We run coding workshops in schools, and we build and repair our own teaching kit. We need a small desktop robot that walks on two legs, turns, and waves two arms. Eight servo-driven joints give pupils enough to program without losing track.

We already own the controllers, BBC micro:bit v1 cards of 51.6 × 42 × 1.6 mm with a 40-place edge connector at 1.27 mm pitch. The card is to be the robot's face: its 5 × 5 display shows and its two buttons, 40.5 mm apart, can be pressed. Glowing eyes show that the robot is on. One switch must stop every joint. Pupils lean on the robots and press hard, so we mend them between sessions.

We stock 18650 cells (18.4 × 65 mm, 2.6 Ah) and micro-USB leads with plug bodies up to 10.6 × 8.5 mm. One lead should both charge and program.

Our workshop has a lathe, a small mill, a laser cutter, plastic printers, saws and a soldering bench. Regular suppliers do sheet metal, castings, mouldings, turned parts and circuit boards.

| Need | Target or limit |
|---|---|
| Volume | 50 a year |
| Materials and bought parts, without the controller | 60 dollars |
| Size, arms hanging (storage tray) | 160 wide, 75 deep, 130 mm high |
| Mass | 350 g at most |
| Arms | point forward and out to the side, each at least 70° from hanging |
| Supply | one 3.7 V cell |
| Walking on one charge | 45 minutes |
| Recharge | 14 hours, overnight |
| Hand leaning on top | 100 N |
| Finger on a button, robot steadied from behind | 20 N |
| Changing a joint's drive | hand tools, no glued joint broken |
| Surroundings | indoors, level tables, 10 to 35 °C |

## Design

Heights are above the table. Left and right are the robot's own.

**What the robot has to bear**

- Leaning: 100 N plus the weight of 0.29 kg is 103 N, or 51 N a leg when shared evenly.
- One foot: the hips are 30 mm apart, so the weight acts 15 mm inside the standing ankle. Without that foot it is 0.27 kg × 9.81 × 0.015 m = 0.040 N m.
- A button push must reach the trunk without bending the card out of its socket.

**Design decisions**

1. **Share out eight joints: two per limb.** Each leg gets an upright hip axis and a fore-and-aft ankle axis. The robot rocks onto one foot and swings the other forward. Knees would take a third servo per leg and leave one per arm, which could not point both forward and outward. Each arm has a shoulder that swings ±80° and an elbow that swings the forearm 0 to 80° outward.

2. **Use 9 g servos throughout.** Eight standard servos of about 40 g weigh 320 g, and the 46 g cell alone takes them past the mass limit. The small ones stall at 0.18 N m; I work them to 0.09.

| Axis | Needs | Held by |
|---|---|---|
| Ankle | 0.040 N m | servo bush and rear pin |
| Hip, ±30° once a second | 6.3 × 10⁻⁴ kg m² × 20.7 rad/s² = 0.013 N m (robot taken as a 0.29 kg block, 139 × 64.5 mm, 15 mm off the axis) | servo bush |
| Shoulder | 0.018 kg × 9.81 × 0.048 m = 0.008 N m at most | servo bush |
| Elbow | 0.012 kg × 9.81 × 0.029 m = 0.003 N m at most | servo bush and front peg |

   Plastic gears suffice, and the cheap servo serves the cost limit.

3. **Print the structure.** There are eleven printed shapes. If one mould cost 1,000 dollars, it would add 20 dollars to each of the first year's robots. Laser-cut sheet is cheap too, but servo seats, pivots and lead passages would become many brackets. PLA takes 2 mm tapping screws directly.

4. **Hang the card upside down.** With its connector downward, the card would need its circuit board low in the trunk, where the hip servos stand up to 71.9 mm. I turn the connector up and put the board under the lid, its underside at 96.4 mm. The robot's software turns the picture. All servo plugs can then be reached from above. Two forks on the floor steady the card's lower edge.

5. **Let the servos set the trunk's width.** The hip servos reach 20.9 mm from the middle, and the shoulder servos begin at 21.2. That 0.3 mm gap gives an 83 mm body with the gear heads standing out through its sides. The cell holder hangs under the board to 75.1 mm, 2.2 mm above the shoulder servos.

6. **Make each leg a fork.** A leg held only by the ankle servo's shaft would tilt it with at least 51 N × 15.4 mm = 0.79 N m. A second cheek behind the foot's block, with a 5 mm pin, removes that lever. The servo lies in the foot, which keeps its weight low.

7. **Keep the feet wide but apart.** Each sole reaches 12 mm inward from its hip axis, less a 0.4 mm chamfer, so the body need shift only 3.4 mm to stand over one foot. With both hips turned 30° together, 30 × cos 30° − 24 = 2.0 mm remains between the feet. One hip turned alone meets the other foot at about 15°. The gait must therefore turn the hips together, and must not take hips and ankles to their ends at once.

8. **Raise the cell's voltage.** The servos need at least 3.5 V, while a nearly empty cell gives 3.3 V. A step-up converter supplies 4.85 V. Walking takes an estimated 2.4 A from the cell: 2.6 Ah / 2.4 A = 65 minutes. The charger gives 0.25 A, so 2.6 / 0.25 = 10.4 hours, plus the slow end of the charge. A slide switch at the rear cuts all eight drives.

9. **Give every lead a way for its plug.** Ankle leads rise through a loop behind each leg and a slot in the floor. Elbow leads enter through the side walls. One cable tie holds all eight to a saddle on the floor, and they reach their pins through notches in the board's sides. The supply pin is in the middle, so a reversed plug does no harm. A short lead joins the card's USB socket to the board, so one rear socket charges and programs.

**Making**

- Shell: PLA, printed open end up, with supports under ledges and in windows.
- Lid: top down.
- Eye lenses: translucent red PLA, solid, flange down.
- Legs: on their sides, so that layers run along the cheeks.
- Ankle pins: solid, plate down.
- Feet: sole down; supports come out through the sole.
- Upper arms: bridge down. Forearms: rear edge down, peg up.
- Servo board: FR4, etched and soldered.
- Bought: servos with horns, screws, edge socket, pin headers, cell and holder, USB lead.

**Assembly and service**

1. Centre the servos. Glue in the lenses; screw in the hip and shoulder servos.
2. Screw the hip horns to the legs, offer the legs up and drive the centre screws from below.
3. Fit servo and horn to each foot and slide it up into its leg. Drive the ankle screws, then fit the pin.
4. Screw the shoulder horn to each upper arm. Hang the forearm in it, slide in the elbow servo, fit its horn from behind, and screw the arm to the shoulder.
5. Tie the leads, each fed in with its servo, and hang their plugs over the side walls.
6. Fit card, cell and USB lead to the board. Lower the stack 1.5 mm behind its place, move it forward, drop it into the forks and drive four screws.
7. Plug in the servos and snap on the lid.

Every servo comes out with a screwdriver and a cutter for the cable tie. The tie lies under the cell holder, so the board must be lifted out each time. A hip servo takes longest, since its foot and leg must come off too.

**Check against the brief**

- Volume and cost: not costed. Printing without tooling and plain 9 g servos serve them; price the parts and print hours before release.
- Size: met; 139 wide, 64.5 deep, 112 mm high, arms hanging and feet straight.
- Mass: estimated at 290 g, to be weighed.
- Arms: met; the whole arm swings 80° forward, and the forearm 80° outward.
- Card as face: the 18 mm display shows in its 20 mm window; the buttons, 1 mm behind the face, are to be tried with fingers.
- One 3.7 V cell: met.
- Stop switch, glowing eyes, one lead to charge and program: openings drawn (12 × 9.5 mm for the plug). The switch, eye LEDs, rear socket, charger and converter aren't in the model yet; place them on the board, then test.
- Walking time: 65 minutes estimated for the full 2.6 Ah. The robot stops at 3.3 V, so 45 minutes need 1.8 Ah above that; to be tested.
- Recharge: 10.4 hours plus the slow end, to be tested.
- 100 N on top: the lid's 3 mm roof, taken as a strip pressed in the middle, sees 100 × 58 / 4 / (79 × 3² / 6) = 12.2 MPa, which PLA bears. The load also pushes 51 N along each hip servo's shaft, and more on the side where the hand leans. The lid's middle lies 6 mm behind the shafts, so a lean there also tilts each by 51 N × 6 mm = 0.31 N m. Over the heels it is 51 N × 27.5 mm = 1.4 N m, or 168 MPa in the shaft's 4.4 mm acetal core, which yields near 65. That is the weakest link, and the target is missed as drawn. A bearing ring must fill the 1.6 mm gap between each leg and the trunk, then be tested.
- 20 N on a button: about 8 N reaches a fork and the rest the socket. The fork's prong sees 8 N × 1.7 mm / (5 × 4.25² / 6) = 0.9 MPa, which PLA bears; the soldered socket is to be tested.
- Changing a drive: met; only the lenses are glued, and they stay in.
- Surroundings: not shown. PLA softens at about 55 °C, and walking makes up to 8.9 W of heat, much of it in the closed trunk. Measure that at 35 °C and add vents if needed. The robots must not stay in a hot car.
- Walking and turning: to be tested. Foot clearance limits how sharply it steers.

One trade-off remains: changing the cell means lifting out the board. Hips and shoulders have no bearing besides the servo's own; the hips must get theirs before release.

design.py (build123d, millimetres) builds the pieces and their assembly, and ends with product, the parts list, where each made piece names the folder of its shop programs. Its other words: bodies: what moves as one, the first standing still; joins: how the copies of a body hold; joints: a tree, each at 0 in the pose drawn; flexible: thin and springy; cables: drawn only; order: each copy with the way it comes from, and how far; show: about six seconds of the product at work; in_place: wound, tied or threaded where it sits; yearly: how many are made in a year; spec: the ratings, loads, sizes and flows of such a product; drives: what moves each axis; tools: tool points with their payload; balances: it walks, flies, swims or balances. Part 1 of 2:

FILE: design.py
"""Eight-servo printed biped with a micro:bit for a face. The robot's left side is at +x."""

import math

from build123d import *


LEFT, RIGHT = 1, -1
SIDES = (LEFT, RIGHT)
SIDE_NAME = {LEFT: "left", RIGHT: "right"}
FROM_BASE = (Align.CENTER, Align.CENTER, Align.MIN)
FROM_TOP = (Align.CENTER, Align.CENTER, Align.MAX)

HIP_YAW = {LEFT: 2, RIGHT: 15}
SHOULDER_PITCH = {LEFT: 0, RIGHT: -9}
ELBOW_SWING = {LEFT: 0, RIGHT: 8}
HIP_RANGE, ANKLE_RANGE, SHOULDER_RANGE, ELBOW_RANGE = 30, 25, 80, 80

# Fits of the prints
WALL = 2
POCKET_PLAY = 0.3  # a side, round a servo
HORN_PLAY = 0.2  # a side, round a horn
RUN_PLAY = 0.4  # off a peg's diameter, and between a cheek and what turns in it
LEAD_IN = 0.4
PILOT_D, SCREW_CLEAR_D, HEAD_CLEAR_D = 1.6, 2.4, 4.5  # for 2 mm tapping screws
PLUG_WAY = (9, 4)  # passage for a servo plug

# SG90-class servo: origin on the shaft at the tip of the gear head, shaft along +z, case along +x
SERVO_L, SERVO_W, SERVO_H = 22.2, 11.8, 27.4
SERVO_MID = (SERVO_L - SERVO_W) / 2
GEAR_HEAD_D, GEAR_HEAD_H, IDLER_D, IDLER_X = 11.6, 4.4, 5.6, 6
TAB_SPAN, TAB_T, TAB_PITCH, TAB_HOLE_D = 32, 2.5, 28, 2.1
TAB_FRONT = 8.9
TAB_BACK = TAB_FRONT + TAB_T
TAB_HOLES = (SERVO_MID - TAB_PITCH / 2, SERVO_MID + TAB_PITCH / 2)
LEAD_EXIT = 23
SPLINE_D, SPLINE_ROOT_D, SPLINE_TEETH, SPLINE_H = 4.8, 4.4, 20, 3.6
JOURNAL_L, OUTPUT_GEAR_D, OUTPUT_GEAR_T = 1.2, 9.6, 3
POCKET_L, POCKET_W, POCKET_SPAN = (size + 2 * POCKET_PLAY for size in (SERVO_L, SERVO_W, TAB_SPAN))
HORN_HUB_D, HORN_GAP, HORN_TOP, HORN_T = 7, 0.6, 4.6, 1.5
HORN_L, HORN_TIP_D, HORN_SCREW_R = 15, 4.2, 12.5
HORN_HOLES = (5, 7.5, 10)
HORN_UNDER = HORN_TOP - HORN_T
HUB_CLEAR_D, HUB_BORE = HORN_HUB_D + 2 * HORN_PLAY, 7.5
TAB_SCREW, SHORT_SCREW, LONG_SCREW, BOARD_SCREW = (2, 8), (2, 5), (2, 6), (2.9, 9.5)

# Body
BODY_W, BODY_R, BODY_BEVEL = 83, 3.5, 3
BODY_D = 62  # depth
STEP_W, STEP_R, STEP_BEVEL = 58, 4.5, 4
BEVEL_INSET = 1.2  # inner bevels are smaller by this, for an even wall
BELLY_Z, STEP_Z, RIM_Z = 45.6, 59.2, 101
FACE_Y = -BODY_D / 2
MATRIX_Z, WINDOW, WINDOW_R, WINDOW_BEVEL = 73, 20, 1.5, 1
EYE_PITCH, EYE_D, EYE_Z, EYE_TOP_Z = 36, 16, 93.7, 96
LENS_T, LENS_SET, LENS_PLAY, LENS_FLANGE, LENS_REBATE, LENS_TOP_Z = 2, 0.3, 0.15, 1, 0.8, 95.5
BUTTON_PITCH, BUTTON_Z = 40.5, 71.8
BUTTON_OPENING, BUTTON_BEVEL, BUTTON_REBATE = (8, 7.5), 0.7, 0.5
POST_WALL, POST_H, POST_PILOT_D = 3.5, 10, 2.3  # board posts
SEAT_DEPTH, SEAT_END, SEAT_TOP = 6, 2, 1.5  # shoulder servo seats
SEAT_LIFT, SEAT_SLIDE, LEAD_WAY = 4.3, 4.6, (2.2, 4)  # the servo comes in this much higher, until its lead has passed the seat
GUIDE_X, GUIDE_W, GUIDE_GRIP, GUIDE_BACK, GUIDE_PLAY = 18, 5, 1.4, 4.4, 0.15  # forks for the controller's lower edge
STACK_LIFT, STACK_SLIDE = GUIDE_GRIP + 0.2, 1.5  # board and controller come down behind their place, go forward and drop into the forks
ARM_LEAD_Y, ARM_LEAD_Z = -11, 80
LEG_LEAD_X, LEG_LEAD_Y = 18, 21
CHARGE_OPENING, SWITCH_OPENING = (12, 9.5), (14, 9.5)  # for a USB micro-B plug's largest body, 10.6 x 8.5, and for a fingertip

# Lid
LID_TOP_Z, LID_BEVEL, REVEAL, REVEAL_DEPTH = 112, 3, 1, 1.2
LID_T, LIP_H, LIP_T, LIP_PLAY, LIP_RELIEF = 3, 2.4, 1.2, 0.2, (0.3, 1)
CATCH_W, CATCH_BARB, CATCH_LAND, CATCH_Z, CATCH_HOLD = 18, 0.6, 0.2, 99.7, 60
SOUND_SLOT, SOUND_PITCH, SOUND_SLOTS, SOUND_Z = (1.6, 3.6), 3.2, 4, 105.5

# Leg: origin on the floor under the hip axis
HIP_X, HIP_Y, HIP_SERVO_Z = 15, -6, 44.5
LEG_W, LEG_D, LEG_TOP_Z, LEG_R, LEG_BEVEL = 14, 45, 44, 3, 0.7
LEG_SLOPE, LEG_TAPER, LEG_BRIDGE_T, LEG_FRONT_T, LEG_FRONT_WALL = 4.5, 1.2, 9.7, 4.1, 2.5
ANKLE_Z, ANKLE_HEAD_D = 12, 4.2
ANKLE_PIN_D, ANKLE_PIN_L, PIN_SEAT_D, PIN_PLATE_T, PIN_SCREW_R = 5, 7.2, 5.2, 2.4, 5.2
LOOP_Z, LOOP_GAP, LOOP_T = (21, 29), 3, 1.4  # loop for the ankle lead
ANKLE_SERVO_Y = -LEG_D / 2 + LEG_FRONT_WALL + HORN_TOP
ANKLE_RETREAT = SPLINE_H + 2 * POCKET_PLAY
TAIL_Y = ANKLE_SERVO_Y + SERVO_H + ANKLE_RETREAT + WALL

# Foot: same origin as its leg, outer side at +x
FOOT_IN, FOOT_OUT, TOE_Y, HEEL_Y, FOOT_R = 12, 28.5, -27.5, 27.5, 3.5
SOLE_T, RIM_H, RIM_HOLE_D = 2.5, 5, 2.8
BLOCK_OUT, BLOCK_FRONT_Y, BLOCK_BACK_Y, BLOCK_H, BLOCK_BEVEL = 22.6, -17, 9.5, 23, 1
TAIL_H = 19.8  # hood over the servo's base
LEDGE_Z = 6  # under the servo's tabs

# Upper arm: origin on the shoulder axis, at the inner face of the bridge
SHOULDER_SERVO_X, SHOULDER_Y, SHOULDER_Z = 48.6, -2, 67
ARM_X, ARM_D, ARM_BRIDGE_T, ARM_BRIDGE_H = 51.1, 40.6, 5.6, 12
ELBOW_OUT, ELBOW_DROP, ELBOW_R = 10.6, 18, 7
ARM_FRONT_T, ARM_BEVEL = 3.1, 0.5
RING_D, RING_H, RING_BORE = 9, 1, 6.5
ELBOW_HORN_LEAN, ELBOW_BOSS_H = 32, 1.2
ELBOW_SERVO_Y = ARM_D / 2 - HORN_TOP
REAR_CHEEK_IN, REAR_CHEEK_R = 2.6, 6
ELBOW_SLIDE = 3.2  # the forearm slides forward this far while its servo goes in

# Forearm: origin on the elbow axis, outer side at +x
FOREARM_IN, FOREARM_OUT, FOREARM_UP, FOREARM_DOWN, FOREARM_BEVEL = 6, 7.8, 11.5, 21.6, 1.2
FOREARM_FRONT_Y = ELBOW_SERVO_Y - SERVO_H - HORN_PLAY - WALL
FOREARM_BACK_Y = ELBOW_SERVO_Y - TAB_BACK + 3.6  # the tab's seat lies on a whole layer
HAND_T, HAND_TIP, HAND_TIP_T, HAND_R = 3.2, (1.2, -29.2), 1.8, 16
PEG_L = ELBOW_SLIDE + ARM_FRONT_T + RING_H / 2

# micro:bit: origin on its face at the middle of the matrix, edge connector upward
CARD_W, CARD_H, CARD_T, CARD_EDGE, CARD_Y = 51.6, 42, 1.6, 21.5, -25.5
CARD_Z = MATRIX_Z + CARD_EDGE - CARD_H
MATRIX_PITCH, MATRIX_COUNT = 4, 5
FINGER_PITCH, FINGERS = 1.27, 40
RING_FINGERS = (3.5, 11.5, 20.5, 29.5, 37.5)
BUTTON, BUTTON_H, PLUNGER_D, PLUNGER_H = 6, 3.5, 3.5, 1
USB_MOUTH, USB_DEPTH, USB_Y = (6.9, 1.85), 3.5, CARD_T + 1.3  # USB micro-B

# Lead from the servo board to the controller's USB socket
ANGLE_PLUG, ANGLE_NECK, ANGLE_OFFSET = (10, 7, 4), 1.5, 0.9
LINK_SOCKET, LINK_CAVITY, LINK_H, LINK_PITCH, LINK_DRILL, LINK_Y = (9.9, 4.5, 6), (8.7, 3.3, 4.8), 8, 2, 0.8, -17.8  # JST PH, four poles
LINK_PINS = [((k - 1.5) * LINK_PITCH, 0) for k in range(4)]
LINK_WIRE_D, LINK_COLOURS = 0.8, ("red plastic", "green plastic", "white plastic", "black plastic")  # supply, data +, data -, ground

# Servo board: origin on its underside, in the middle of the body
BOARD_L, BOARD_W, BOARD_T, BOARD_R, BOARD_Z = 78, 57, 1.6, 3, 96.4
TONGUE_W, TONGUE_L, TONGUE_Y, EYE_LED_Y = 6, 1.3, -29.9, -29  # a tongue holds an LED over each eye's lens
BOARD_FRONT, BOARD_BACK = TONGUE_Y + TONGUE_L, TONGUE_Y + BOARD_W
LEAD_NOTCH, NOTCH_R = (8, 12), 1
BOARD_HOLE_D, BOARD_HOLE_INSET = 3.2, 4
BOARD_HOLES = [(s * (BOARD_L / 2 - BOARD_HOLE_INSET), y) for s in SIDES for y in (BOARD_BACK - BOARD_HOLE_INSET, BOARD_FRONT + BOARD_HOLE_INSET)]
SOCKET_L, SOCKET_W, SOCKET_H, SOCKET_DRILL = 57, 7.4, 11, 0.7
SOCKET_Y, SOCKET_ROWS = CARD_Y + CARD_T / 2, (1, 2.8)
SOCKET_PINS = [(((FINGERS - 1) / 2 - n) * FINGER_PITCH, face * SOCKET_ROWS[n % 2]) for face in (-1, 1) for n in range(FINGERS)]
PIN_PITCH, PIN, PIN_DRILL, HEADER_H, PLUG_H = 2.54, 0.64, 1, 2.5, 14
HEADER_X, HEADER_Y = 13, -12
CHANNELS = ("ankle", "elbow", "shoulder", "hip")  # from the front backward, on each side
CHANNEL_Y = {joint: (k - 1.5) * PIN_PITCH for k, joint in enumerate(CHANNELS)}
PIN_ROWS = {row: 1.5 + k * PIN_PITCH for k, row in enumerate(("ground", "supply", "signal"))}  # above the board, and behind the insulator
CONTACT_GRIP, PLUG_SIZE, PLUG_BEVEL = 0.04, (2.5, 7.9), 0.7
CELL_D, CELL_L, CELL_BAY_D = 18.4, 65, 18.7
HOLDER_L, HOLDER_W, HOLDER_H, HOLDER_PIN_PITCH, HOLDER_DRILL = 77.7, 20.9, 21.3, 72.9, 1.6  # BH-18650-PC
HOLDER_Y, HOLDER_HOLES = 6.5, ((28, 0), (-27.6, 0))
CELL_DROP, CONTACT_T = HOLDER_H - CELL_D / 2, 0.3
HOLDER_FLOOR = CELL_DROP - CELL_BAY_D / 2 - 0.55  # under the screw heads
M3, M3_SUNK_HEAD, M3_NUT, HOLDER_SCREW_L = 3, (6.72, 1.86), (5.5, 2.4), 8
CHARGE_X, SWITCH_X = -18, 18
CHARGE_Z, SWITCH_Z = BOARD_Z + BOARD_T + 1.4, BOARD_Z + BOARD_T + 2.5

# Leads and their tie
SADDLE, TIE_WAY = (10, 8, 3), (3.4, 1.4)
TIE_Y, TIE_W, TIE_T, TIE_LOOP = -5, 2.5, 1, (15.3, 4.6)
TIE_Z = BELLY_Z + WALL + TIE_WAY[1] + TIE_LOOP[1] / 2
SLACK_X, SLACK_Y, SLACK_Z = (2, 5.8), 24, (51.4, 70)
RISE_Y, RISE_Z, RUN_Z, NOTCH_X = -7.2, 78, (88, 84), 35.4
WIRE_D, WIRE_COLOURS = 1.2, ("#f88818 plastic", "#d82010 plastic", "#6a3018 plastic")  # signal, supply, ground


def across_y(y):
    """Sketch plane at y with x to the right and z up; it extrudes toward the front."""
    return Plane.XZ.offset(-y)


def block(x, y, z, mode=Mode.ADD):
    """Box between two values on each axis."""
    with Locations((sum(x) / 2, sum(y) / 2, sum(z) / 2)):
        return Box(*(abs(b - a) for a, b in (x, y, z)), mode=mode)


def rounded(length, width, radius, z, at=(0, 0)):
    with BuildSketch(Plane.XY.offset(z)) as outline:
        with Locations(at):
            RectangleRounded(length, width, radius)
    return outline.sketch


def tub(length, width, radius, z0, z1, bevel, at=(0, 0)):
    """Round-cornered prism whose lower edge is bevelled."""
    with BuildPart() as solid:
        extrude(rounded(length, width, radius, z0, at), z1 - z0)
        chamfer(solid.edges().group_by(Axis.Z)[0], bevel)
    return solid.part


def bore(plane, d, depth):
    """Hole from the plane against its normal, with a lead-in."""
    with BuildPart() as tool:
        with Locations(plane):
            Cylinder(d / 2, depth, align=FROM_TOP)
            Cone(d / 2, d / 2 + LEAD_IN, LEAD_IN, align=FROM_TOP)
    return tool.part


def horn_outline(plane, arms, play=0):
    with BuildSketch(plane) as outline:
        hub, tip, reach = HORN_HUB_D / 2 + play, HORN_TIP_D / 2 + play, HORN_L - HORN_TIP_D / 2
        Circle(hub)
        with PolarLocations(0, arms):
            Polygon((0, -hub + 0.3), (reach, -tip), (reach, tip), (0, hub - 0.3), align=None)
        with PolarLocations(reach, arms):
            Circle(tip)
    return outline.sketch


def spline_outline(z):
    with BuildSketch(Plane.XY.offset(z)) as outline:
        radii = [SPLINE_D / 2, SPLINE_ROOT_D / 2] * SPLINE_TEETH
        Polygon(*[(r * math.cos(k * math.pi / SPLINE_TEETH), r * math.sin(k * math.pi / SPLINE_TEETH)) for k, r in enumerate(radii)], align=None)
    return outline.sketch


def port_outline():
    """Openings in the rear wall for the USB plug and the switch"""
    with BuildSketch(across_y(BODY_D / 2)) as outline:
        for x, z, size in ((CHARGE_X, CHARGE_Z, CHARGE_OPENING), (SWITCH_X, SWITCH_Z, SWITCH_OPENING)):
            with Locations((x, z)):
                RectangleRounded(*size, 1.5)
    return outline.sketch


def eye_outline(x, y, grow, top_z):
    with BuildSketch(across_y(y)) as outline:
        with Locations((x, EYE_Z)):
            Circle(EYE_D / 2 + grow)
        with Locations((x, top_z)):
            Rectangle(2 * EYE_D, EYE_D, align=(Align.CENTER, Align.MIN), mode=Mode.SUBTRACT)
        fillet(outline.vertices().group_by(Axis.Y)[-1], 1)
    return outline.sketch


def catch_outline(play):
    """Section of the lid's two ridges: a 45 degree flank leads in from the lip's very edge, and a steeper one holds."""
    with BuildSketch(Plane.YZ) as outline:
        tip, fall = BODY_D / 2 - WALL + CATCH_BARB, 1 / math.tan(math.radians(CATCH_HOLD))
        top, low = CATCH_Z + CATCH_LAND / 2, CATCH_Z - CATCH_LAND / 2
        rise = low - (RIM_Z - LIP_H)
        Polygon((tip - rise - LEAD_IN, low - rise - play), (tip - rise + play, low - rise - play), (tip + play, low - play),
                (tip + play, top - play * fall), (tip - rise - LEAD_IN, top + (rise + LEAD_IN) * fall), align=None)
        mirror(about=Plane.YZ)
    return outline.sketch


def board_corners():
    """Corners of the servo board's outline, each with its radius: a notch in each side for the leads, and two tongues in front."""
    edge, root, (notch_low, notch_high) = BOARD_L / 2, BOARD_L / 2 - LEAD_NOTCH[0], (HEADER_Y + k * LEAD_NOTCH[1] / 2 for k in (-1, 1))
    inner, outer, small = (EYE_PITCH - TONGUE_W) / 2, (EYE_PITCH + TONGUE_W) / 2, NOTCH_R / 2
    half = [(inner, BOARD_FRONT, small), (inner, TONGUE_Y, small), (outer, TONGUE_Y, small), (outer, BOARD_FRONT, small), (edge, BOARD_FRONT, BOARD_R),
            (edge, notch_low, NOTCH_R), (root, notch_low, NOTCH_R), (root, notch_high, NOTCH_R), (edge, notch_high, NOTCH_R), (edge, BOARD_BACK, BOARD_R)]
    return half + [(-x, y, radius) for x, y, radius in half[::-1]]


# Printed pieces


def make_shell():
    room_w, room_d = BODY_W - 2 * WALL, BODY_D - 2 * WALL
    floor_z, ledge_z = BELLY_Z + WALL, STEP_Z + WALL
    with BuildPart() as shell:
        add(tub(BODY_W, BODY_D, BODY_R, STEP_Z, RIM_Z, BODY_BEVEL))
        add(tub(STEP_W, BODY_D, STEP_R, BELLY_Z, STEP_Z + BODY_BEVEL, STEP_BEVEL))
        add(tub(room_w, room_d, 2, ledge_z, RIM_Z, BODY_BEVEL - BEVEL_INSET), mode=Mode.SUBTRACT)
        add(tub(STEP_W - 2 * WALL, room_d, 3, floor_z, ledge_z + WALL, STEP_BEVEL - BEVEL_INSET), mode=Mode.SUBTRACT)

        chamfer(shell.faces().sort_by(Axis.Z)[-1].inner_wires()[0].edges(), LEAD_IN)

        # Face: bevelled matrix window and button openings; a fingertip goes 1.6 into an opening, and its button ends 1 behind the face
        with BuildSketch(across_y(FACE_Y)):
            with Locations((0, BUTTON_Z)), GridLocations(BUTTON_PITCH, 0, 2, 1):
                RectangleRounded(*BUTTON_OPENING, 0.8)
            with Locations((0, MATRIX_Z)):
                RectangleRounded(WINDOW, WINDOW, WINDOW_R)
        extrude(amount=-WALL, mode=Mode.SUBTRACT)
        *buttons, window = shell.faces().filter_by(Plane.XZ).sort_by(Axis.Y)[0].inner_wires().sort_by(SortBy.LENGTH)
        chamfer(window.edges(), WINDOW_BEVEL)
        chamfer([edge for opening in buttons for edge in opening.edges()], BUTTON_BEVEL)

        for side in SIDES:
            x, back_y = side * EYE_PITCH / 2, FACE_Y + WALL
            extrude(eye_outline(x, back_y, 0, EYE_TOP_Z), WALL, mode=Mode.SUBTRACT)
            # Behind the face: a rebate for the lens, a pocket for the board's tongue, and room for the button to drop into place
            extrude(eye_outline(x, back_y, LENS_FLANGE + LENS_PLAY, EYE_TOP_Z), LENS_REBATE, mode=Mode.SUBTRACT)
            half = TONGUE_W / 2 + 2 * POCKET_PLAY
            block((x - half, x + half), (TONGUE_Y - LIP_PLAY, back_y), (EYE_TOP_Z, BOARD_Z + BOARD_T + STACK_LIFT + LIP_PLAY), Mode.SUBTRACT)
            x, half = side * BUTTON_PITCH / 2, BUTTON / 2 + POCKET_PLAY
            block((x - half, x + half), (back_y - BUTTON_REBATE, back_y), (BUTTON_Z, BUTTON_Z + half + STACK_LIFT), Mode.SUBTRACT)

        for side in SIDES:
            # Hip servo: two posts for its tabs, a keyhole for its gear head, a slot for the ankle lead
            x, y, seat_z = side * HIP_X, HIP_Y + SERVO_MID, HIP_SERVO_Z + TAB_FRONT
            with Locations((x, y, floor_z)):
                Box(SERVO_W - 2, TAB_SPAN + 1, seat_z - floor_z, align=FROM_BASE)
                Box(POCKET_W, POCKET_L, seat_z - floor_z, align=FROM_BASE, mode=Mode.SUBTRACT)
            with BuildSketch(Plane((x, HIP_Y, BELLY_Z))):
                Circle(GEAR_HEAD_D / 2 + POCKET_PLAY)
                with Locations((0, IDLER_X)):
                    Circle(IDLER_D / 2 + POCKET_PLAY)
            extrude(amount=WALL, mode=Mode.SUBTRACT)
            for hole in TAB_HOLES:
                add(bore(Plane((x, HIP_Y + hole, seat_z)), PILOT_D, TAB_SCREW[1] - 1), mode=Mode.SUBTRACT)
            extrude(rounded(PLUG_WAY[0] + 1, PLUG_WAY[1] + 1, 1.5, BELLY_Z, (side * LEG_LEAD_X, LEG_LEAD_Y)), WALL, mode=Mode.SUBTRACT)

            # Shoulder servo: it goes in through the wall, and its tabs sink into a seat
            y, seat_x = SHOULDER_Y + SERVO_MID, SHOULDER_SERVO_X - TAB_BACK
            low, high = SHOULDER_Z - POCKET_W / 2, SHOULDER_Z + POCKET_W / 2
            ends = (y - POCKET_SPAN / 2, y + POCKET_SPAN / 2)
            block((side * (seat_x - SEAT_DEPTH), side * room_w / 2), (ends[0] - SEAT_END, ends[1] + SEAT_END), (ledge_z, high + SEAT_TOP))
            block((side * seat_x, side * BODY_W / 2), ends, (low, high), Mode.SUBTRACT)
            block((side * seat_x, side * room_w / 2), ends, (high, high + SEAT_TOP), Mode.SUBTRACT)
            block((side * (SHOULDER_SERVO_X - SERVO_H), side * seat_x), (y - POCKET_L / 2, y + POCKET_L / 2), (low, high + SEAT_TOP), Mode.SUBTRACT)
            for hole in TAB_HOLES:
                add(bore(Plane((side * seat_x, SHOULDER_Y + hole, SHOULDER_Z), z_dir=(side, 0, 0)), PILOT_D, SEAT_DEPTH), mode=Mode.SUBTRACT)
            # Its lead passes through a notch above the front screw's hole, with the servo raised in a taller window
            notch_y, notch_z = y - POCKET_L / 2 - LEAD_WAY[0], SHOULDER_Z + SEAT_LIFT - LEAD_WAY[1] / 2
            block((side * (seat_x - SEAT_DEPTH), side * BODY_W / 2), (notch_y, y + POCKET_L / 2), (notch_z, high + SEAT_LIFT), Mode.SUBTRACT)
            with BuildSketch(Plane.YZ.offset(side * room_w / 2)):
                with Locations((ARM_LEAD_Y, ARM_LEAD_Z - WALL / 2)):
                    RectangleRounded(PLUG_WAY[0], PLUG_WAY[1] + WALL, 1)
            extrude(amount=side * WALL, mode=Mode.SUBTRACT)

            # Fork that steadies the controller against a push on its buttons
            x = (side * (GUIDE_X - GUIDE_W / 2), side * (GUIDE_X + GUIDE_W / 2))
            block(x, (FACE_Y + WALL, CARD_Y + CARD_T + GUIDE_BACK), (floor_z, CARD_Z + GUIDE_GRIP))
            with BuildSketch(Plane.YZ.offset(x[0])):
                slot = CARD_T + 2 * GUIDE_PLAY
                with Locations((SOCKET_Y, CARD_Z - POCKET_PLAY)):
                    Rectangle(slot, POST_H, align=(Align.CENTER, Align.MIN))
                with Locations((SOCKET_Y, CARD_Z + GUIDE_GRIP)):
                    RegularPolygon(slot / 2 + LEAD_IN, 4)
            extrude(amount=side * GUIDE_W, mode=Mode.SUBTRACT)

        # Corner posts under the servo board, sloped so that they print without support
        for x, y in BOARD_HOLES:
            side, end = (1 if value > 0 else -1 for value in (x, y))
            wall_x, inner_x = side * room_w / 2, x - side * POST_WALL
            with BuildSketch(across_y(end * room_d / 2)):
                Polygon(*[(wall_x, BOARD_Z), (inner_x, BOARD_Z), (inner_x, BOARD_Z - POST_H), (wall_x, BOARD_Z - POST_H - abs(wall_x - inner_x))][::side], align=None)
            extrude(amount=end * (room_d / 2 + POST_WALL) - y)

        # Grooves for the lid's ridges
        extrude(catch_outline(LIP_PLAY), CATCH_W / 2 + 1, both=True, mode=Mode.SUBTRACT)

        # Saddle for the cable tie
        with Locations((0, TIE_Y, floor_z)):
            Box(*SADDLE, align=FROM_BASE)
            Box(SADDLE[0], *TIE_WAY, align=FROM_BASE, mode=Mode.SUBTRACT)

        for x, y in BOARD_HOLES:
            add(bore(Plane((x, y, BOARD_Z)), POST_PILOT_D, POST_H - 1), mode=Mode.SUBTRACT)
        extrude(port_outline(), WALL, mode=Mode.SUBTRACT)
        # Hollow in the floor under the controller's angled USB plug
        extrude(rounded(ANGLE_PLUG[0] + 1, ANGLE_PLUG[1] + 1, 0.5, floor_z, (0, CARD_Y + USB_Y + ANGLE_OFFSET)), -WALL / 2, mode=Mode.SUBTRACT)
    return shell.part


def make_lid():
    room_w, room_d = BODY_W - 2 * WALL, BODY_D - 2 * WALL
    lip_w, lip_d = room_w - 2 * LIP_PLAY, room_d - 2 * LIP_PLAY
    skirt_z, ceiling_z, lip_z = RIM_Z + REVEAL, LID_TOP_Z - LID_T, RIM_Z - LIP_H
    with BuildPart() as room:
        extrude(rounded(room_w, room_d, WALL, skirt_z), ceiling_z - skirt_z)
        chamfer(room.faces().filter_by(Plane.XY).edges(), LID_BEVEL - BEVEL_INSET)
    with BuildPart() as lid:
        extrude(rounded(BODY_W, BODY_D, BODY_R, skirt_z), LID_TOP_Z - skirt_z)
        chamfer(lid.edges().group_by(Axis.Z)[-1], LID_BEVEL)
        # The neck stands on the shell's rim and leaves a shadow gap; the lip locates the lid
        extrude(rounded(BODY_W - 2 * REVEAL_DEPTH, BODY_D - 2 * REVEAL_DEPTH, BODY_R - 1, RIM_Z), REVEAL)
        add(tub(lip_w, lip_d, 2, lip_z, RIM_Z, LEAD_IN))
        extrude(rounded(lip_w - 2 * LIP_T, lip_d - 2 * LIP_T, 0.8, lip_z), ceiling_z - lip_z, mode=Mode.SUBTRACT)
        add(room.part, mode=Mode.SUBTRACT)

        # A ridge in front and one behind snap into the shell, whose long walls bow along their layers
        extrude(catch_outline(0), CATCH_W / 2, both=True)
        # The front lip clears the edge socket's pins
        inner_y = LIP_T - lip_d / 2
        block((-CARD_W / 2, CARD_W / 2), (inner_y - LIP_RELIEF[0], inner_y), (lip_z, lip_z + LIP_RELIEF[1]), Mode.SUBTRACT)

        extrude(port_outline(), 2 * WALL, mode=Mode.SUBTRACT)
        # Sound slots behind the buzzer
        with BuildSketch(across_y(BODY_D / 2)):
            with Locations((0, SOUND_Z)), GridLocations(SOUND_PITCH, 0, SOUND_SLOTS, 1):
                SlotOverall(SOUND_SLOT[1], SOUND_SLOT[0], rotation=90)
        extrude(amount=2 * WALL, mode=Mode.SUBTRACT)
    return lid.part


def make_eye_lens():
    """Translucent red plate that spreads the light of the LED over its upper edge; its flange is glued into the back of the face."""
    front_y, flange_y = FACE_Y + LENS_SET, FACE_Y + WALL - LENS_REBATE
    with BuildPart() as lens:
        extrude(eye_outline(0, flange_y, -LENS_PLAY, EYE_TOP_Z - LENS_PLAY), flange_y - front_y)
        chamfer(lens.faces().sort_by(Axis.Y)[0].edges(), LENS_SET)
        extrude(eye_outline(0, flange_y, LENS_FLANGE, LENS_TOP_Z), flange_y - front_y - LENS_T)
    return lens.part


def make_leg():
    front_y, bridge_z, horn_z = -LEG_D / 2, LEG_TOP_Z - LEG_BRIDGE_T, HIP_SERVO_Z - HORN_TOP
    with BuildPart() as leg:
        with BuildSketch(across_y(0)):
            with BuildLine():
                half, slope_z = LEG_W / 2, LEG_TOP_Z - LEG_SLOPE
                Polyline((half, ANKLE_Z), (half, slope_z), (half - LEG_TAPER, LEG_TOP_Z), (LEG_TAPER - half, LEG_TOP_Z), (-half, slope_z), (-half, ANKLE_Z))
                CenterArc((0, ANKLE_Z), half, 180, 180)
            make_face()
        extrude(amount=LEG_D / 2, both=True)
        chamfer(leg.faces().filter_by(Plane.XZ).edges(), LEG_BEVEL)
        # The shoulders slope in front and behind
        with BuildSketch(Plane.YZ) as shoulders:
            Rectangle(LEG_D, LEG_TOP_Z, align=(Align.CENTER, Align.MIN))
            chamfer(shoulders.vertices().group_by(Axis.Y)[-1], LEG_SLOPE)
            fillet(shoulders.vertices().group_by(Axis.Y)[1], LEG_R)
        extrude(amount=LEG_W, both=True, mode=Mode.INTERSECT)
        with BuildSketch(Plane.YZ) as gap:
            with Locations((front_y + LEG_FRONT_T, 0)):
                Rectangle(TAIL_Y + RUN_PLAY - front_y - LEG_FRONT_T, bridge_z, align=(Align.MIN, Align.MIN))
            fillet(gap.vertices().group_by(Axis.Y)[-1], WALL)
        extrude(amount=LEG_W, both=True, mode=Mode.SUBTRACT)

        # Hip horn's recess and screws
        hip = Plane((0, 0, horn_z), x_dir=(0, 1, 0))
        extrude(horn_outline(hip, 2, HORN_PLAY), LEG_TOP_Z - horn_z, mode=Mode.SUBTRACT)
        add(bore(hip, HEAD_CLEAR_D, LEG_BRIDGE_T), mode=Mode.SUBTRACT)
        for end in (1, -1):
            add(bore(Plane((0, end * HORN_SCREW_R, horn_z)), PILOT_D, LEG_BRIDGE_T), mode=Mode.SUBTRACT)

        # The ankle horn slides up into the back of the front cheek; a screw threads through both as a cross pin, and the cheek closes round the centre screw's head
        seat_y = front_y + LEG_FRONT_WALL
        ankle = Plane((0, seat_y, ANKLE_Z), x_dir=(0, 0, 1), z_dir=(0, 1, 0))
        extrude(horn_outline(ankle, 1, HORN_PLAY), LEG_FRONT_T - LEG_FRONT_WALL, mode=Mode.SUBTRACT)
        block((-HUB_CLEAR_D / 2, HUB_CLEAR_D / 2), (seat_y, front_y + LEG_FRONT_T), (0, ANKLE_Z), Mode.SUBTRACT)
        for z, d in ((ANKLE_Z, ANKLE_HEAD_D), (ANKLE_Z + HORN_SCREW_R, PILOT_D)):
            add(bore(Plane((0, front_y, z), z_dir=(0, -1, 0)), d, LEG_FRONT_WALL), mode=Mode.SUBTRACT)

        # The rear cheek has a closed eye for the ankle pin, and a hole for its screw
        for z, d in ((ANKLE_Z, PIN_SEAT_D), (ANKLE_Z + PIN_SCREW_R, PILOT_D)):
            add(bore(Plane((0, LEG_D / 2, z), z_dir=(0, 1, 0)), d, LEG_D / 2 - TAIL_Y), mode=Mode.SUBTRACT)

        # Loop on the back, which guides the ankle lead and passes its plug
        block((-LEG_W / 2, LEG_W / 2), (LEG_D / 2 - LEG_BEVEL, LEG_D / 2 + LOOP_GAP + LOOP_T), LOOP_Z)
        block((LOOP_T - LEG_W / 2, LEG_W / 2 - LOOP_T), (LEG_D / 2, LEG_D / 2 + LOOP_GAP), LOOP_Z, Mode.SUBTRACT)
    return leg.part


def make_ankle_pin():
    """Rear pivot of the ankle: it goes through the leg's cheek into the foot, and a screw holds its plate"""
    with BuildPart() as pin:
        with BuildSketch():
            Circle(ANKLE_PIN_D / 2 + 1)
            with Locations((PIN_SCREW_R / 2, 0)):
                SlotCenterToCenter(PIN_SCREW_R, ANKLE_PIN_D)
            with Locations((PIN_SCREW_R, 0)):
                Circle(SCREW_CLEAR_D / 2, mode=Mode.SUBTRACT)
        extrude(amount=PIN_PLATE_T)
        Cylinder(ANKLE_PIN_D / 2, ANKLE_PIN_L, align=FROM_TOP)
        chamfer(pin.edges().group_by(Axis.Z)[0], LEAD_IN)
    return pin.part


def make_left_foot():
    width, length, middle = FOOT_IN + FOOT_OUT, HEEL_Y - TOE_Y, ((FOOT_OUT - FOOT_IN) / 2, (HEEL_Y + TOE_Y) / 2)
    case_x = (SERVO_MID - POCKET_L / 2, SERVO_MID + POCKET_L / 2)
    tab_y, base_y, roof_z = ANKLE_SERVO_Y + TAB_FRONT, TAIL_Y - WALL, ANKLE_Z + POCKET_W / 2
    with BuildPart() as housing:
        block((-FOOT_IN, BLOCK_OUT), (BLOCK_FRONT_Y, BLOCK_BACK_Y), (SOLE_T, BLOCK_H))
        chamfer(housing.edges().filter_by_position(Axis.Z, SOLE_T + 1, BLOCK_H), BLOCK_BEVEL)
    with BuildPart() as foot:
        add(tub(width, length, FOOT_R, 0, RIM_H, LEAD_IN, middle))
        extrude(rounded(width - 2 * WALL, length - 2 * WALL, FOOT_R - WALL, SOLE_T, middle), RIM_H, mode=Mode.SUBTRACT)
        add(housing.part)
        add(bore(Plane((0, TOE_Y, RIM_H / 2), z_dir=(0, -1, 0)), RIM_HOLE_D, WALL + 1), mode=Mode.SUBTRACT)

        # Hood over the servo's base, with the eye that turns on the ankle pin
        with BuildSketch(Plane.YZ.offset(case_x[0] - WALL)):
            Polygon((BLOCK_BACK_Y, SOLE_T), (TAIL_Y, SOLE_T), (TAIL_Y, TAIL_H), (BLOCK_BACK_Y, BLOCK_H - BLOCK_BEVEL), align=None)
        extrude(amount=POCKET_L + 2 * WALL)
        add(bore(Plane((0, TAIL_Y, ANKLE_Z), z_dir=(0, 1, 0)), ANKLE_PIN_D + RUN_PLAY, WALL), mode=Mode.SUBTRACT)

        # The servo goes up through the sole and then forward, until its tabs lie on two ledges: rooms for case, tabs, horn and lead
        tabs_x, ledge_y = (SERVO_MID - POCKET_SPAN / 2, SERVO_MID + POCKET_SPAN / 2), tab_y + SPLINE_H
        block(case_x, (ANKLE_SERVO_Y - POCKET_PLAY, base_y), (0, roof_z), Mode.SUBTRACT)
        block(tabs_x, (ledge_y, tab_y + TAB_T + ANKLE_RETREAT), (0, roof_z), Mode.SUBTRACT)
        block(tabs_x, (tab_y, ledge_y), (LEDGE_Z, roof_z), Mode.SUBTRACT)
        add(bore(Plane((0, BLOCK_FRONT_Y, ANKLE_Z), z_dir=(0, -1, 0)), HUB_BORE, WALL), mode=Mode.SUBTRACT)
        block((case_x[0] - PLUG_WAY[1], case_x[0]), (ANKLE_SERVO_Y + LEAD_EXIT - WALL, base_y), (0, ANKLE_Z + 2 * WIRE_D), Mode.SUBTRACT)

        # The outer tab takes a screw, driven from behind; the inner one, on the side of the lead, is shut in by ledge and roof
        screw_x = TAB_HOLES[1]
        with BuildSketch(across_y(tab_y)):
            with Locations(((SERVO_MID + screw_x) / 2, ANKLE_Z)):
                SlotCenterToCenter(TAB_PITCH / 2, HEAD_CLEAR_D)
        extrude(amount=tab_y - base_y, mode=Mode.SUBTRACT)
        add(bore(Plane((screw_x, tab_y, ANKLE_Z), z_dir=(0, 1, 0)), PILOT_D, TAB_SCREW[1] - 1), mode=Mode.SUBTRACT)
        with Locations(Plane((screw_x, base_y, ANKLE_Z), z_dir=(0, 1, 0))):
            Cylinder(HEAD_CLEAR_D / 2, WALL, align=FROM_BASE, mode=Mode.SUBTRACT)
    return foot.part


def make_left_upper_arm():
    elbow, half = (ELBOW_OUT, -ELBOW_DROP), ARM_BRIDGE_H / 2
    front_y, rear_y = -ARM_D / 2 + ARM_FRONT_T, ELBOW_SERVO_Y + HORN_GAP
    horn_x = SHOULDER_SERVO_X + HORN_TOP - ARM_X

    def tangent(corner, turn):
        reach = Vector(corner) - Vector(elbow)
        return Vector(elbow) + reach.normalized().rotate(Axis.Z, turn * math.degrees(math.acos(ELBOW_R / reach.length))) * ELBOW_R

    inner, outer, low = tangent((0, -half), 1), tangent((ARM_BRIDGE_T, half), -1), (ELBOW_OUT, -ELBOW_DROP - ELBOW_R)
    with BuildPart() as arm:
        # Front cheek
        with BuildSketch(across_y(front_y)):
            with BuildLine():
                Polyline(outer, (ARM_BRIDGE_T, half), (0, half), (0, -half), inner)
                ThreePointArc(inner, low, outer)
            make_face()
        extrude(amount=ARM_FRONT_T)
        chamfer(arm.faces().sort_by(Axis.Y)[0].edges(), ARM_BEVEL)

        # Bridge, hollowed for the forearm's swing
        with BuildSketch(across_y(rear_y)) as bridge:
            slope = Vector(ARM_BRIDGE_T, half)
            Polygon((0, half), (0, -half), slope + (outer - slope) * (ARM_BRIDGE_H / (half - outer.Y)), slope, align=None)
            with Locations(elbow):
                Circle(math.hypot(FOREARM_OUT, FOREARM_UP) + 0.6, mode=Mode.SUBTRACT)
            fillet(bridge.faces().sort_by(SortBy.AREA)[-1].vertices().sort_by(Axis.X)[-1], ARM_BEVEL)
        extrude(amount=rear_y - front_y)

        # Rear cheek, fuller on its inner side
        with BuildSketch(across_y(ARM_D / 2)) as cheek:
            with BuildLine():
                Polyline(outer, (ARM_BRIDGE_T, half), (0, half), (0, -half), (REAR_CHEEK_IN, low[1]), low)
                ThreePointArc(low, (ELBOW_OUT + ELBOW_R, -ELBOW_DROP), outer)
            make_face()
            fillet(cheek.vertices().group_by(Axis.Y)[0].sort_by(Axis.X)[0], REAR_CHEEK_R)
        extrude(amount=ARM_D / 2 - rear_y)

        # Ring round the forearm's peg
        with Locations(Plane((ELBOW_OUT, -ARM_D / 2, -ELBOW_DROP), z_dir=(0, -1, 0))):
            Cone(RING_D / 2 + RING_H / 2, RING_D / 2 - RING_H / 4, RING_H, align=FROM_BASE)
        add(bore(Plane((ELBOW_OUT, front_y, -ELBOW_DROP), z_dir=(0, 1, 0)), RING_BORE, ARM_FRONT_T + RING_H), mode=Mode.SUBTRACT)

        # Shoulder horn's recess and screws
        shoulder = Plane((horn_x, 0, 0), x_dir=(0, 1, 0), z_dir=(-1, 0, 0))
        extrude(horn_outline(shoulder, 2, HORN_PLAY), horn_x, mode=Mode.SUBTRACT)
        add(bore(shoulder, HEAD_CLEAR_D, ELBOW_OUT), mode=Mode.SUBTRACT)
        for end in (1, -1):
            add(bore(Plane((horn_x, end * HORN_SCREW_R, 0), z_dir=(-1, 0, 0)), PILOT_D, ELBOW_OUT), mode=Mode.SUBTRACT)

        # The elbow horn is let into the rear cheek from behind
        add(bore(Plane((ELBOW_OUT, rear_y, -ELBOW_DROP), z_dir=(0, -1, 0)), HUB_BORE, ARM_D / 2 - rear_y), mode=Mode.SUBTRACT)
        seat = Pos(ELBOW_OUT, 0, -ELBOW_DROP) * elbow_horn(LEFT) * Pos(0, 0, HORN_UNDER)
        extrude(horn_outline(Plane(seat), 1, HORN_PLAY), HORN_T, mode=Mode.SUBTRACT)
        with Locations(seat * Pos(HORN_SCREW_R, 0, HORN_GAP - HORN_UNDER)):
            Cone(HEAD_CLEAR_D / 2, HEAD_CLEAR_D / 2 + ELBOW_BOSS_H, ELBOW_BOSS_H, align=FROM_TOP)
        add(bore(Plane(seat * Pos(HORN_SCREW_R, 0)), PILOT_D, SHORT_SCREW[1]), mode=Mode.SUBTRACT)
    return arm.part


def make_left_forearm():
    tab_y, lead_y = ELBOW_SERVO_Y - TAB_BACK, ELBOW_SERVO_Y - LEAD_EXIT
    plate_x, tip = POCKET_W / 2, Vector(HAND_TIP)
    with BuildPart() as forearm:
        # Outer plate and servo cradle, ending in a hand that hooks inward
        with BuildSketch(across_y(FOREARM_BACK_Y)) as outline:
            with BuildLine():
                wrist_in, wrist_out = (FOREARM_OUT - HAND_T, -FOREARM_DOWN), (FOREARM_OUT, -FOREARM_DOWN)
                tip_out = tip + Vector(HAND_TIP_T, 0).rotate(Axis.Z, -40)
                Polyline(wrist_out, (FOREARM_OUT, FOREARM_UP), (-FOREARM_IN, FOREARM_UP), (-FOREARM_IN, -FOREARM_DOWN), wrist_in)
                RadiusArc(wrist_in, tip, HAND_R)
                Line(tip, tip_out)
                RadiusArc(wrist_out, tip_out, HAND_R)
            make_face()
            fillet(outline.vertices().sort_by(Axis.Y)[:2], 0.7)
        extrude(amount=FOREARM_BACK_Y - FOREARM_FRONT_Y)
        # Bevel down the outer front edge
        with BuildSketch(Plane.XY.offset(FOREARM_UP)):
            with Locations((FOREARM_OUT, FOREARM_FRONT_Y)):
                RegularPolygon(FOREARM_BEVEL, 4)
        extrude(amount=tip.Y - FOREARM_UP, mode=Mode.SUBTRACT)
        top, bottom = POCKET_W / 2, POCKET_W / 2 - POCKET_L
        block((-FOREARM_IN, plate_x), (FOREARM_FRONT_Y + WALL, FOREARM_BACK_Y), (bottom, top), Mode.SUBTRACT)

        # The tabs lie on the two end blocks, and the lower one takes a screw; the lead leaves by a notch
        block((-FOREARM_IN, plate_x), (tab_y, FOREARM_BACK_Y), (-FOREARM_DOWN, FOREARM_UP), Mode.SUBTRACT)
        block((-FOREARM_IN, WALL), (lead_y - 2 * WIRE_D, lead_y + 2 * WIRE_D), (top, FOREARM_UP), Mode.SUBTRACT)
        add(bore(Plane((0, tab_y, -TAB_HOLES[1]), z_dir=(0, 1, 0)), PILOT_D, TAB_SCREW[1] - 1), mode=Mode.SUBTRACT)

        with Locations(across_y(FOREARM_FRONT_Y)):
            Cylinder((RING_BORE - RUN_PLAY) / 2, PEG_L, align=FROM_BASE)
        chamfer(forearm.edges().group_by(Axis.Y)[0], LEAD_IN)
    return forearm.part


def mirrored(left):
    with BuildPart() as right:
        add(left)
        mirror(about=Plane.YZ, mode=Mode.REPLACE)
    return right.part


def make_right_foot():
    return mirrored(make_left_foot())


def make_right_upper_arm():
    return mirrored(make_left_upper_arm())


def make_right_forearm():
    return mirrored(make_left_forearm())


def make_servo_board():
    with BuildPart() as board:
        with BuildSketch() as outline:
            Polygon(*[(x, y) for x, y, radius in board_corners()], align=None)
            for x, y, radius in board_corners():
                fillet(outline.vertices().sort_by_distance((x, y, 0))[0], radius)
            with Locations(*BOARD_HOLES):
                Circle(BOARD_HOLE_D / 2, mode=Mode.SUBTRACT)
            with Locations((0, SOCKET_Y)), Locations(*SOCKET_PINS):
                Circle(SOCKET_DRILL / 2, mode=Mode.SUBTRACT)
            with Locations(*[(s * (HEADER_X - back), HEADER_Y + y) for s in SIDES for back in PIN_ROWS.values() for y in CHANNEL_Y.values()]):
                Circle(PIN_DRILL / 2, mode=Mode.SUBTRACT)
            with Locations((0, LINK_Y)), Locations(*LINK_PINS):
                Circle(LINK_DRILL / 2, mode=Mode.SUBTRACT)
            with Locations((0, HOLDER_Y)), GridLocations(HOLDER_PIN_PITCH, 0, 2, 1):
                Circle(HOLDER_DRILL / 2, mode=Mode.SUBTRACT)
            with Locations((0, HOLDER_Y)), Locations(*HOLDER_HOLES):
                Circle(BOARD_HOLE_D / 2, mode=Mode.SUBTRACT)
        extrude(amount=BOARD_T)
    return board.part


# Bought pieces


def make_servo_case():
    middle = (SERVO_MID, 0)
    with BuildPart() as case:
        extrude(rounded(SERVO_L, SERVO_W, 0.6, -SERVO_H, middle), SERVO_H - GEAR_HEAD_H)
        # Seams of the base, the middle case and the gear cover
        for z in (-SERVO_H + 4, -TAB_BACK - 1):
            extrude(rounded(SERVO_L + 1, SERVO_W + 1, 1, z, middle) - rounded(SERVO_L - 0.4, SERVO_W - 0.4, 0.4, z, middle), 0.25, mode=Mode.SUBTRACT)
        with BuildSketch(Plane.XY.offset(-TAB_BACK)):
            with Locations((SERVO_MID, 0)):
                RectangleRounded(TAB_SPAN, SERVO_W, 1)
                with GridLocations(TAB_PITCH, 0, 2, 1):
                    Circle(TAB_HOLE_D / 2, mode=Mode.SUBTRACT)
                with GridLocations(TAB_SPAN - 1, 0, 2, 1):
                    Rectangle(2, 1.1, mode=Mode.SUBTRACT)
        extrude(amount=TAB_T)
        Cylinder(GEAR_HEAD_D / 2, GEAR_HEAD_H, align=FROM_TOP)
        chamfer(case.edges().group_by(Axis.Z)[-1], 0.3)
        with Locations((IDLER_X, 0, -GEAR_HEAD_H)):
            Cylinder(IDLER_D / 2, GEAR_HEAD_H - 0.4, align=FROM_BASE)
        # Bush and gear room of the output, and the recesses of the four case screws
        Cylinder(SPLINE_D / 2 + 0.05, JOURNAL_L, align=FROM_TOP, mode=Mode.SUBTRACT)
        with Locations((0, 0, -JOURNAL_L)):
            Cylinder(OUTPUT_GEAR_D / 2 + 0.2, OUTPUT_GEAR_T + 0.1, align=FROM_TOP, mode=Mode.SUBTRACT)
        with Locations((SERVO_MID, 0, -SERVO_H)), GridLocations(SERVO_L - 3.4, SERVO_W - 3.4, 2, 2):
            Cylinder(1.1, 0.6, align=FROM_BASE, mode=Mode.SUBTRACT)
    return case.part


def make_servo_output():
    with BuildPart() as output:
        extrude(spline_outline(0), SPLINE_H)
        Cylinder(SPLINE_D / 2 + 0.02, JOURNAL_L + 0.05, align=FROM_TOP)
        with Locations((0, 0, -JOURNAL_L - 0.05)):
            Cylinder(OUTPUT_GEAR_D / 2, OUTPUT_GEAR_T, align=FROM_TOP)
        with Locations((0, 0, SPLINE_H)):
            Cylinder(PILOT_D / 2, SHORT_SCREW[1], align=FROM_TOP, mode=Mode.SUBTRACT)
    return output.part


def horn(arms, screw_hole_d):
    """The servo's own horn; the outer hole of each arm is drilled out for its screw."""
    with BuildPart() as part:
        extrude(horn_outline(Plane.XY.offset(HORN_UNDER), arms), HORN_T)
        with Locations((0, 0, HORN_GAP)):
            Cylinder(HORN_HUB_D / 2, HORN_UNDER - HORN_GAP, align=FROM_BASE)
        extrude(spline_outline(0), SPLINE_H, mode=Mode.SUBTRACT)
        Hole(SCREW_CLEAR_D / 2)
        for radius, d in [*((r, 1.1) for r in HORN_HOLES), (HORN_SCREW_R, screw_hole_d)]:
            with PolarLocations(radius, arms):
                Hole(d / 2)
    return part.part


def make_two_arm_horn():
    return horn(2, TAB_HOLE_D)


def make_one_arm_horn():
    return horn(1, PILOT_D - 0.1)


def tapping_screw(d, length):
    head_r, head_h = 0.95 * d, 0.83 * d
    with BuildPart() as screw:
        with BuildSketch(Plane.XZ):
            with BuildLine():
                Polyline((0.68 * head_r, head_h), (0, head_h), (0, -length), (0.1 * d, -length), (d / 2, 0.8 * d - length), (d / 2, 0), (head_r, 0), (head_r, 0.55 * head_h))
                RadiusArc((0.68 * head_r, head_h), (head_r, 0.55 * head_h), d / 2)
            make_face()
        revolve(axis=Axis.Z)
        with Locations((0, 0, head_h)), PolarLocations(0, 2, angular_range=180):
            Box(1.05 * d, 0.22 * d, 0.55 * d, align=FROM_TOP, mode=Mode.SUBTRACT)
    return screw.part


def make_holder_screw():
    head_r, head_h = M3_SUNK_HEAD[0] / 2, M3_SUNK_HEAD[1]
    with BuildPart() as screw:
        Cylinder(M3 / 2, HOLDER_SCREW_L, align=FROM_TOP)
        Cone(M3 / 2, head_r, head_h, align=FROM_TOP)
        Box(2 * head_r, 0.8, 0.8, align=FROM_TOP, mode=Mode.SUBTRACT)
    return screw.part


def make_holder_nut():
    flats, height = M3_NUT
    with BuildPart() as nut:
        with BuildSketch():
            RegularPolygon(flats / 2, 6, major_radius=False)
        extrude(amount=height)
        Hole(M3 / 2)
    return nut.part


def make_controller():
    """BBC micro:bit; its edge has the standard 40 places at 1.27 mm."""
    low = CARD_EDGE - CARD_H
    with BuildPart() as card:
        with BuildSketch(across_y(0)) as outline:
            with Locations((0, low)):
                Rectangle(CARD_W, CARD_H, align=(Align.CENTER, Align.MIN))
            fillet(outline.vertices().group_by(Axis.Y)[0], 3)
            chamfer(outline.vertices().group_by(Axis.Y)[-1], 0.8)
            with Locations(*[(((FINGERS + 1) / 2 - n) * FINGER_PITCH, CARD_EDGE - 7.5) for n in RING_FINGERS]):
                Circle(2, mode=Mode.SUBTRACT)
        extrude(amount=-CARD_T)
        # On its back: USB socket, cell socket, reset button, radio processor, USB processor and two sensors
        for x, z, width, height, proud in ((0, 0, 7.5, 5, 2.6), (-21.2, 3.6, 7.8, 6, 5.4), (-11.5, 4, 4.5, 4.5, 2.5), (14, 11, 6, 6, 0.9), (-12, 13, 5, 5, 0.9), (20, 22, 2, 2, 0.8), (20, 27, 2, 2, 0.8)):
            block((x - width / 2, x + width / 2), (CARD_T, CARD_T + proud), (low + z, low + z + height))
        with Locations((0, USB_Y, low)):
            Box(*USB_MOUTH, USB_DEPTH, align=FROM_BASE, mode=Mode.SUBTRACT)
        block((-24.2, -18.2), (CARD_T + 0.8, CARD_T + 4.6), (low, low + 8.4), Mode.SUBTRACT)
    return card.part


def make_matrix_led():
    with BuildPart() as led:
        Box(1.25, 2, 0.7, align=FROM_BASE)
    return led.part

def make_button():
    with BuildPart() as button:
        extrude(rounded(BUTTON, BUTTON, 0.4, 0), BUTTON_H)
        with Locations((0, 0, BUTTON_H)):
            Cylinder(PLUNGER_D / 2, 1, align=FROM_TOP, mode=Mode.SUBTRACT)
            with GridLocations(4.2, 4.2, 2, 2):
                Cylinder(0.5, 0.3, align=FROM_BASE)
    return button.part


def make_plunger():
    with BuildPart() as plunger:
        with Locations((0, 0, BUTTON_H - 1)):
            Cylinder(PLUNGER_D / 2, 1 + PLUNGER_H, align=FROM_BASE)
        fillet(plunger.edges().group_by(Axis.Z)[-1], 0.3)
    return plunger.part


def make_edge_socket():
    with BuildPart() as socket:
        Box(SOCKET_L, SOCKET_W, SOCKET_H, align=FROM_TOP)
        with Locations((0, 0, MATRIX_Z + CARD_EDGE - BOARD_Z)):
            Box(CARD_W, CARD_T - CONTACT_GRIP, SOCKET_H, align=FROM_TOP, mode=Mode.SUBTRACT)
        chamfer(socket.faces().sort_by(Axis.Z)[0].inner_wires()[0].edges(), 0.6)
        with Locations(*SOCKET_PINS):
            Box(0.4, 0.4, BOARD_T + 1.2, align=FROM_BASE)
    return socket.part


def make_servo_header():
    """Insulator of a right-angle pin block for four servo plugs, which come from +x."""
    with BuildPart() as header:
        Box(HEADER_H, len(CHANNELS) * PIN_PITCH, PIN_ROWS["signal"] + PIN_ROWS["ground"], align=(Align.MIN, Align.CENTER, Align.MIN))
        with BuildSketch(Plane.YZ):
            with Locations(*[(y, z) for y in CHANNEL_Y.values() for z in PIN_ROWS.values()]):
                Rectangle(PIN, PIN)
        extrude(amount=HEADER_H, mode=Mode.SUBTRACT)
    return header.part


def header_pin(row):
    reach, half = PIN_ROWS[row], PIN / 2
    with BuildPart() as pin:
        block((-reach - half, HEADER_H + 6), (-half, half), (reach - half, reach + half))
        block((-reach - half, half - reach), (-half, half), (-3, reach))
        chamfer(pin.edges().group_by(Axis.X)[-1] + pin.edges().group_by(Axis.Z)[0], 0.15)
    return pin.part


def make_servo_plug():
    with BuildPart() as plug:
        Box(*PLUG_SIZE, PLUG_H, align=FROM_BASE)
        chamfer(plug.edges().filter_by(Axis.Z).group_by(Axis.X)[0], PLUG_BEVEL)
        with GridLocations(0, PIN_PITCH, 1, 3):
            Box(PIN - CONTACT_GRIP, PIN - CONTACT_GRIP, 7, align=FROM_BASE, mode=Mode.SUBTRACT)
    return plug.part


def make_link_socket():
    """JST PH socket; the slot in its wall takes the plug's key."""
    with BuildPart() as socket:
        Box(*LINK_SOCKET, align=FROM_TOP)
        with Locations((0, 0, -LINK_SOCKET[2])):
            Box(*LINK_CAVITY, align=FROM_BASE, mode=Mode.SUBTRACT)
            Box(2 * LINK_PITCH + RUN_PLAY, LINK_SOCKET[1], LINK_CAVITY[2], align=(Align.CENTER, Align.MIN, Align.MIN), mode=Mode.SUBTRACT)
        with Locations(*LINK_PINS):
            Box(0.5, 0.5, 3.4, align=FROM_BASE)
    return socket.part


def make_link_plug():
    with BuildPart() as plug:
        with Locations((0, 0, -LINK_H)):
            height = LINK_H - LINK_SOCKET[2] + LINK_CAVITY[2]
            Box(LINK_CAVITY[0] + CONTACT_GRIP, LINK_CAVITY[1] + CONTACT_GRIP, height, align=FROM_BASE)
            Box(2 * LINK_PITCH, LINK_SOCKET[1] / 2, height, align=(Align.CENTER, Align.MIN, Align.MIN))
            Box(*LINK_SOCKET[:2], 0.8, align=FROM_BASE)
    return plug.part


def make_angle_plug():
    """Flat right-angle USB micro-B plug: origin in the socket's mouth."""
    with BuildPart() as plug:
        block(*[(-(size + CONTACT_GRIP) / 2, (size + CONTACT_GRIP) / 2) for size in USB_MOUTH], (-ANGLE_NECK, USB_DEPTH))
        extrude(rounded(*ANGLE_PLUG[:2], 1, -ANGLE_NECK, (0, ANGLE_OFFSET)), -ANGLE_PLUG[2])
    return plug.part


def make_cell_holder():
    inside = HOLDER_PIN_PITCH + CONTACT_T
    with BuildPart() as holder:
        Box(HOLDER_L, HOLDER_W, HOLDER_H, align=FROM_TOP)
        with Locations((0, 0, -CELL_DROP)):
            Cylinder(CELL_BAY_D / 2, inside, rotation=(0, 90, 0), mode=Mode.SUBTRACT)
            Box(inside, CELL_D - 0.7, HOLDER_H, align=FROM_TOP, mode=Mode.SUBTRACT)
        # The side walls spring over the cell, and are cut down in the middle for the fingers
        with Locations((0, 0, -CELL_DROP - 4)):
            Box(inside, HOLDER_W, HOLDER_H, align=FROM_TOP, mode=Mode.SUBTRACT)
        with Locations((0, 0, -CELL_DROP + 4)):
            Box(24, HOLDER_W, HOLDER_H, align=FROM_TOP, mode=Mode.SUBTRACT)
        with GridLocations(HOLDER_PIN_PITCH, 0, 2, 1):
            Box(CONTACT_T, 1.5, CELL_DROP, align=FROM_TOP, mode=Mode.SUBTRACT)
        # Its two mounting holes are countersunk for nylon screws, whose heads stay clear of the cell
        head_r, head_h = M3_SUNK_HEAD[0] / 2, M3_SUNK_HEAD[1]
        with Locations(Pos(0, 0, -HOLDER_FLOOR)), Locations(*HOLDER_HOLES):
            Cylinder(BOARD_HOLE_D / 2, HOLDER_FLOOR, align=FROM_BASE, mode=Mode.SUBTRACT)
            Cone(head_r, M3 / 2, head_h, align=FROM_BASE, mode=Mode.SUBTRACT)
            Cylinder(head_r, WALL, align=FROM_TOP, mode=Mode.SUBTRACT)
    return holder.part


def make_cell_contact():
    reach, t = (HOLDER_PIN_PITCH - CELL_L) / 2 + 0.2, CONTACT_T
    with BuildPart() as contact:
        with BuildSketch(across_y(0)):
            fold, tail = -CELL_DROP - 6.3, 3.7 - CELL_DROP
            Polygon((t / 2, -3.2), (-t / 2, -3.2), (-t / 2, fold), (-1, fold), (t - reach, -CELL_DROP), (t - reach + 0.8, tail), (0.8 - reach, tail), (-reach, -CELL_DROP), (-1 - t * 0.7, fold - t), (t / 2, fold - t), align=None)
        extrude(amount=2.5, both=True)
        block((-t / 2, t / 2), (-0.75, 0.75), (-3.2, BOARD_T + 1.4))
    return contact.part


def make_cable_tie():
    with BuildPart() as tie:
        with BuildSketch(across_y(0)):
            RectangleRounded(TIE_LOOP[0] + 2 * TIE_T, TIE_LOOP[1] + 2 * TIE_T, 0.6 + TIE_T)
            RectangleRounded(*TIE_LOOP, 0.6, mode=Mode.SUBTRACT)
        extrude(amount=TIE_W / 2, both=True)
        with Locations((SLACK_X[1], 0, TIE_LOOP[1] / 2)):
            Box(4.4, 4.4, 3.6, align=FROM_BASE)
    return tie.part


def make_cell():
    with BuildPart() as cell:
        Cylinder(CELL_D / 2, CELL_L - 1.2, align=FROM_BASE)
        chamfer(cell.edges().filter_by(GeomType.CIRCLE), 0.4)
        Cylinder(3.3, CELL_L, align=FROM_BASE)
    return cell.part


# Frames of the links and the servos


def shaft(origin, along, case):
    return Plane(origin, x_dir=case, z_dir=along).location


def elbow_horn(side):
    lean = math.radians(ELBOW_HORN_LEAN)
    return shaft((0, ELBOW_SERVO_Y, 0), (0, 1, 0), (-side * math.sin(lean), 0, math.cos(lean)))


def point(frame, *at):
    return list((frame * Pos(*at)).position)


def way(frame, *along):
    return list((frame * Pos(*along)).position - frame.position)


TRUNK = Location()
LEG = {s: Pos(s * HIP_X, HIP_Y, 0) * Rot(0, 0, HIP_YAW[s]) for s in SIDES}
ARM = {s: Pos(s * ARM_X, SHOULDER_Y, SHOULDER_Z) * Rot(SHOULDER_PITCH[s], 0, 0) for s in SIDES}
ELBOW = {s: ARM[s] * Pos(s * ELBOW_OUT, 0, -ELBOW_DROP) for s in SIDES}
FOREARM = {s: ELBOW[s] * Rot(0, -s * ELBOW_SWING[s], 0) for s in SIDES}
CASE, OUTPUT = {}, {}
for s in SIDES:
    CASE["hip", s] = shaft((s * HIP_X, HIP_Y, HIP_SERVO_Z), (0, 0, -1), (0, 1, 0))
    OUTPUT["hip", s] = LEG[s] * shaft((0, 0, HIP_SERVO_Z), (0, 0, -1), (0, 1, 0))
    CASE["shoulder", s] = shaft((s * SHOULDER_SERVO_X, SHOULDER_Y, SHOULDER_Z), (s, 0, 0), (0, 1, 0))
    OUTPUT["shoulder", s] = ARM[s] * shaft((s * (SHOULDER_SERVO_X - ARM_X), 0, 0), (s, 0, 0), (0, 1, 0))
    CASE["ankle", s] = LEG[s] * shaft((0, ANKLE_SERVO_Y, ANKLE_Z), (0, -1, 0), (s, 0, 0))
    OUTPUT["ankle", s] = LEG[s] * shaft((0, ANKLE_SERVO_Y, ANKLE_Z), (0, -1, 0), (0, 0, 1))
    CASE["elbow", s] = FOREARM[s] * shaft((0, ELBOW_SERVO_Y, 0), (0, 1, 0), (0, 0, -1))
    OUTPUT["elbow", s] = ELBOW[s] * elbow_horn(s)
AXES = [(joint, s) for joint in ("hip", "shoulder", "ankle", "elbow") for s in SIDES]
TWO_ARM, ONE_ARM = AXES[:4], AXES[4:]
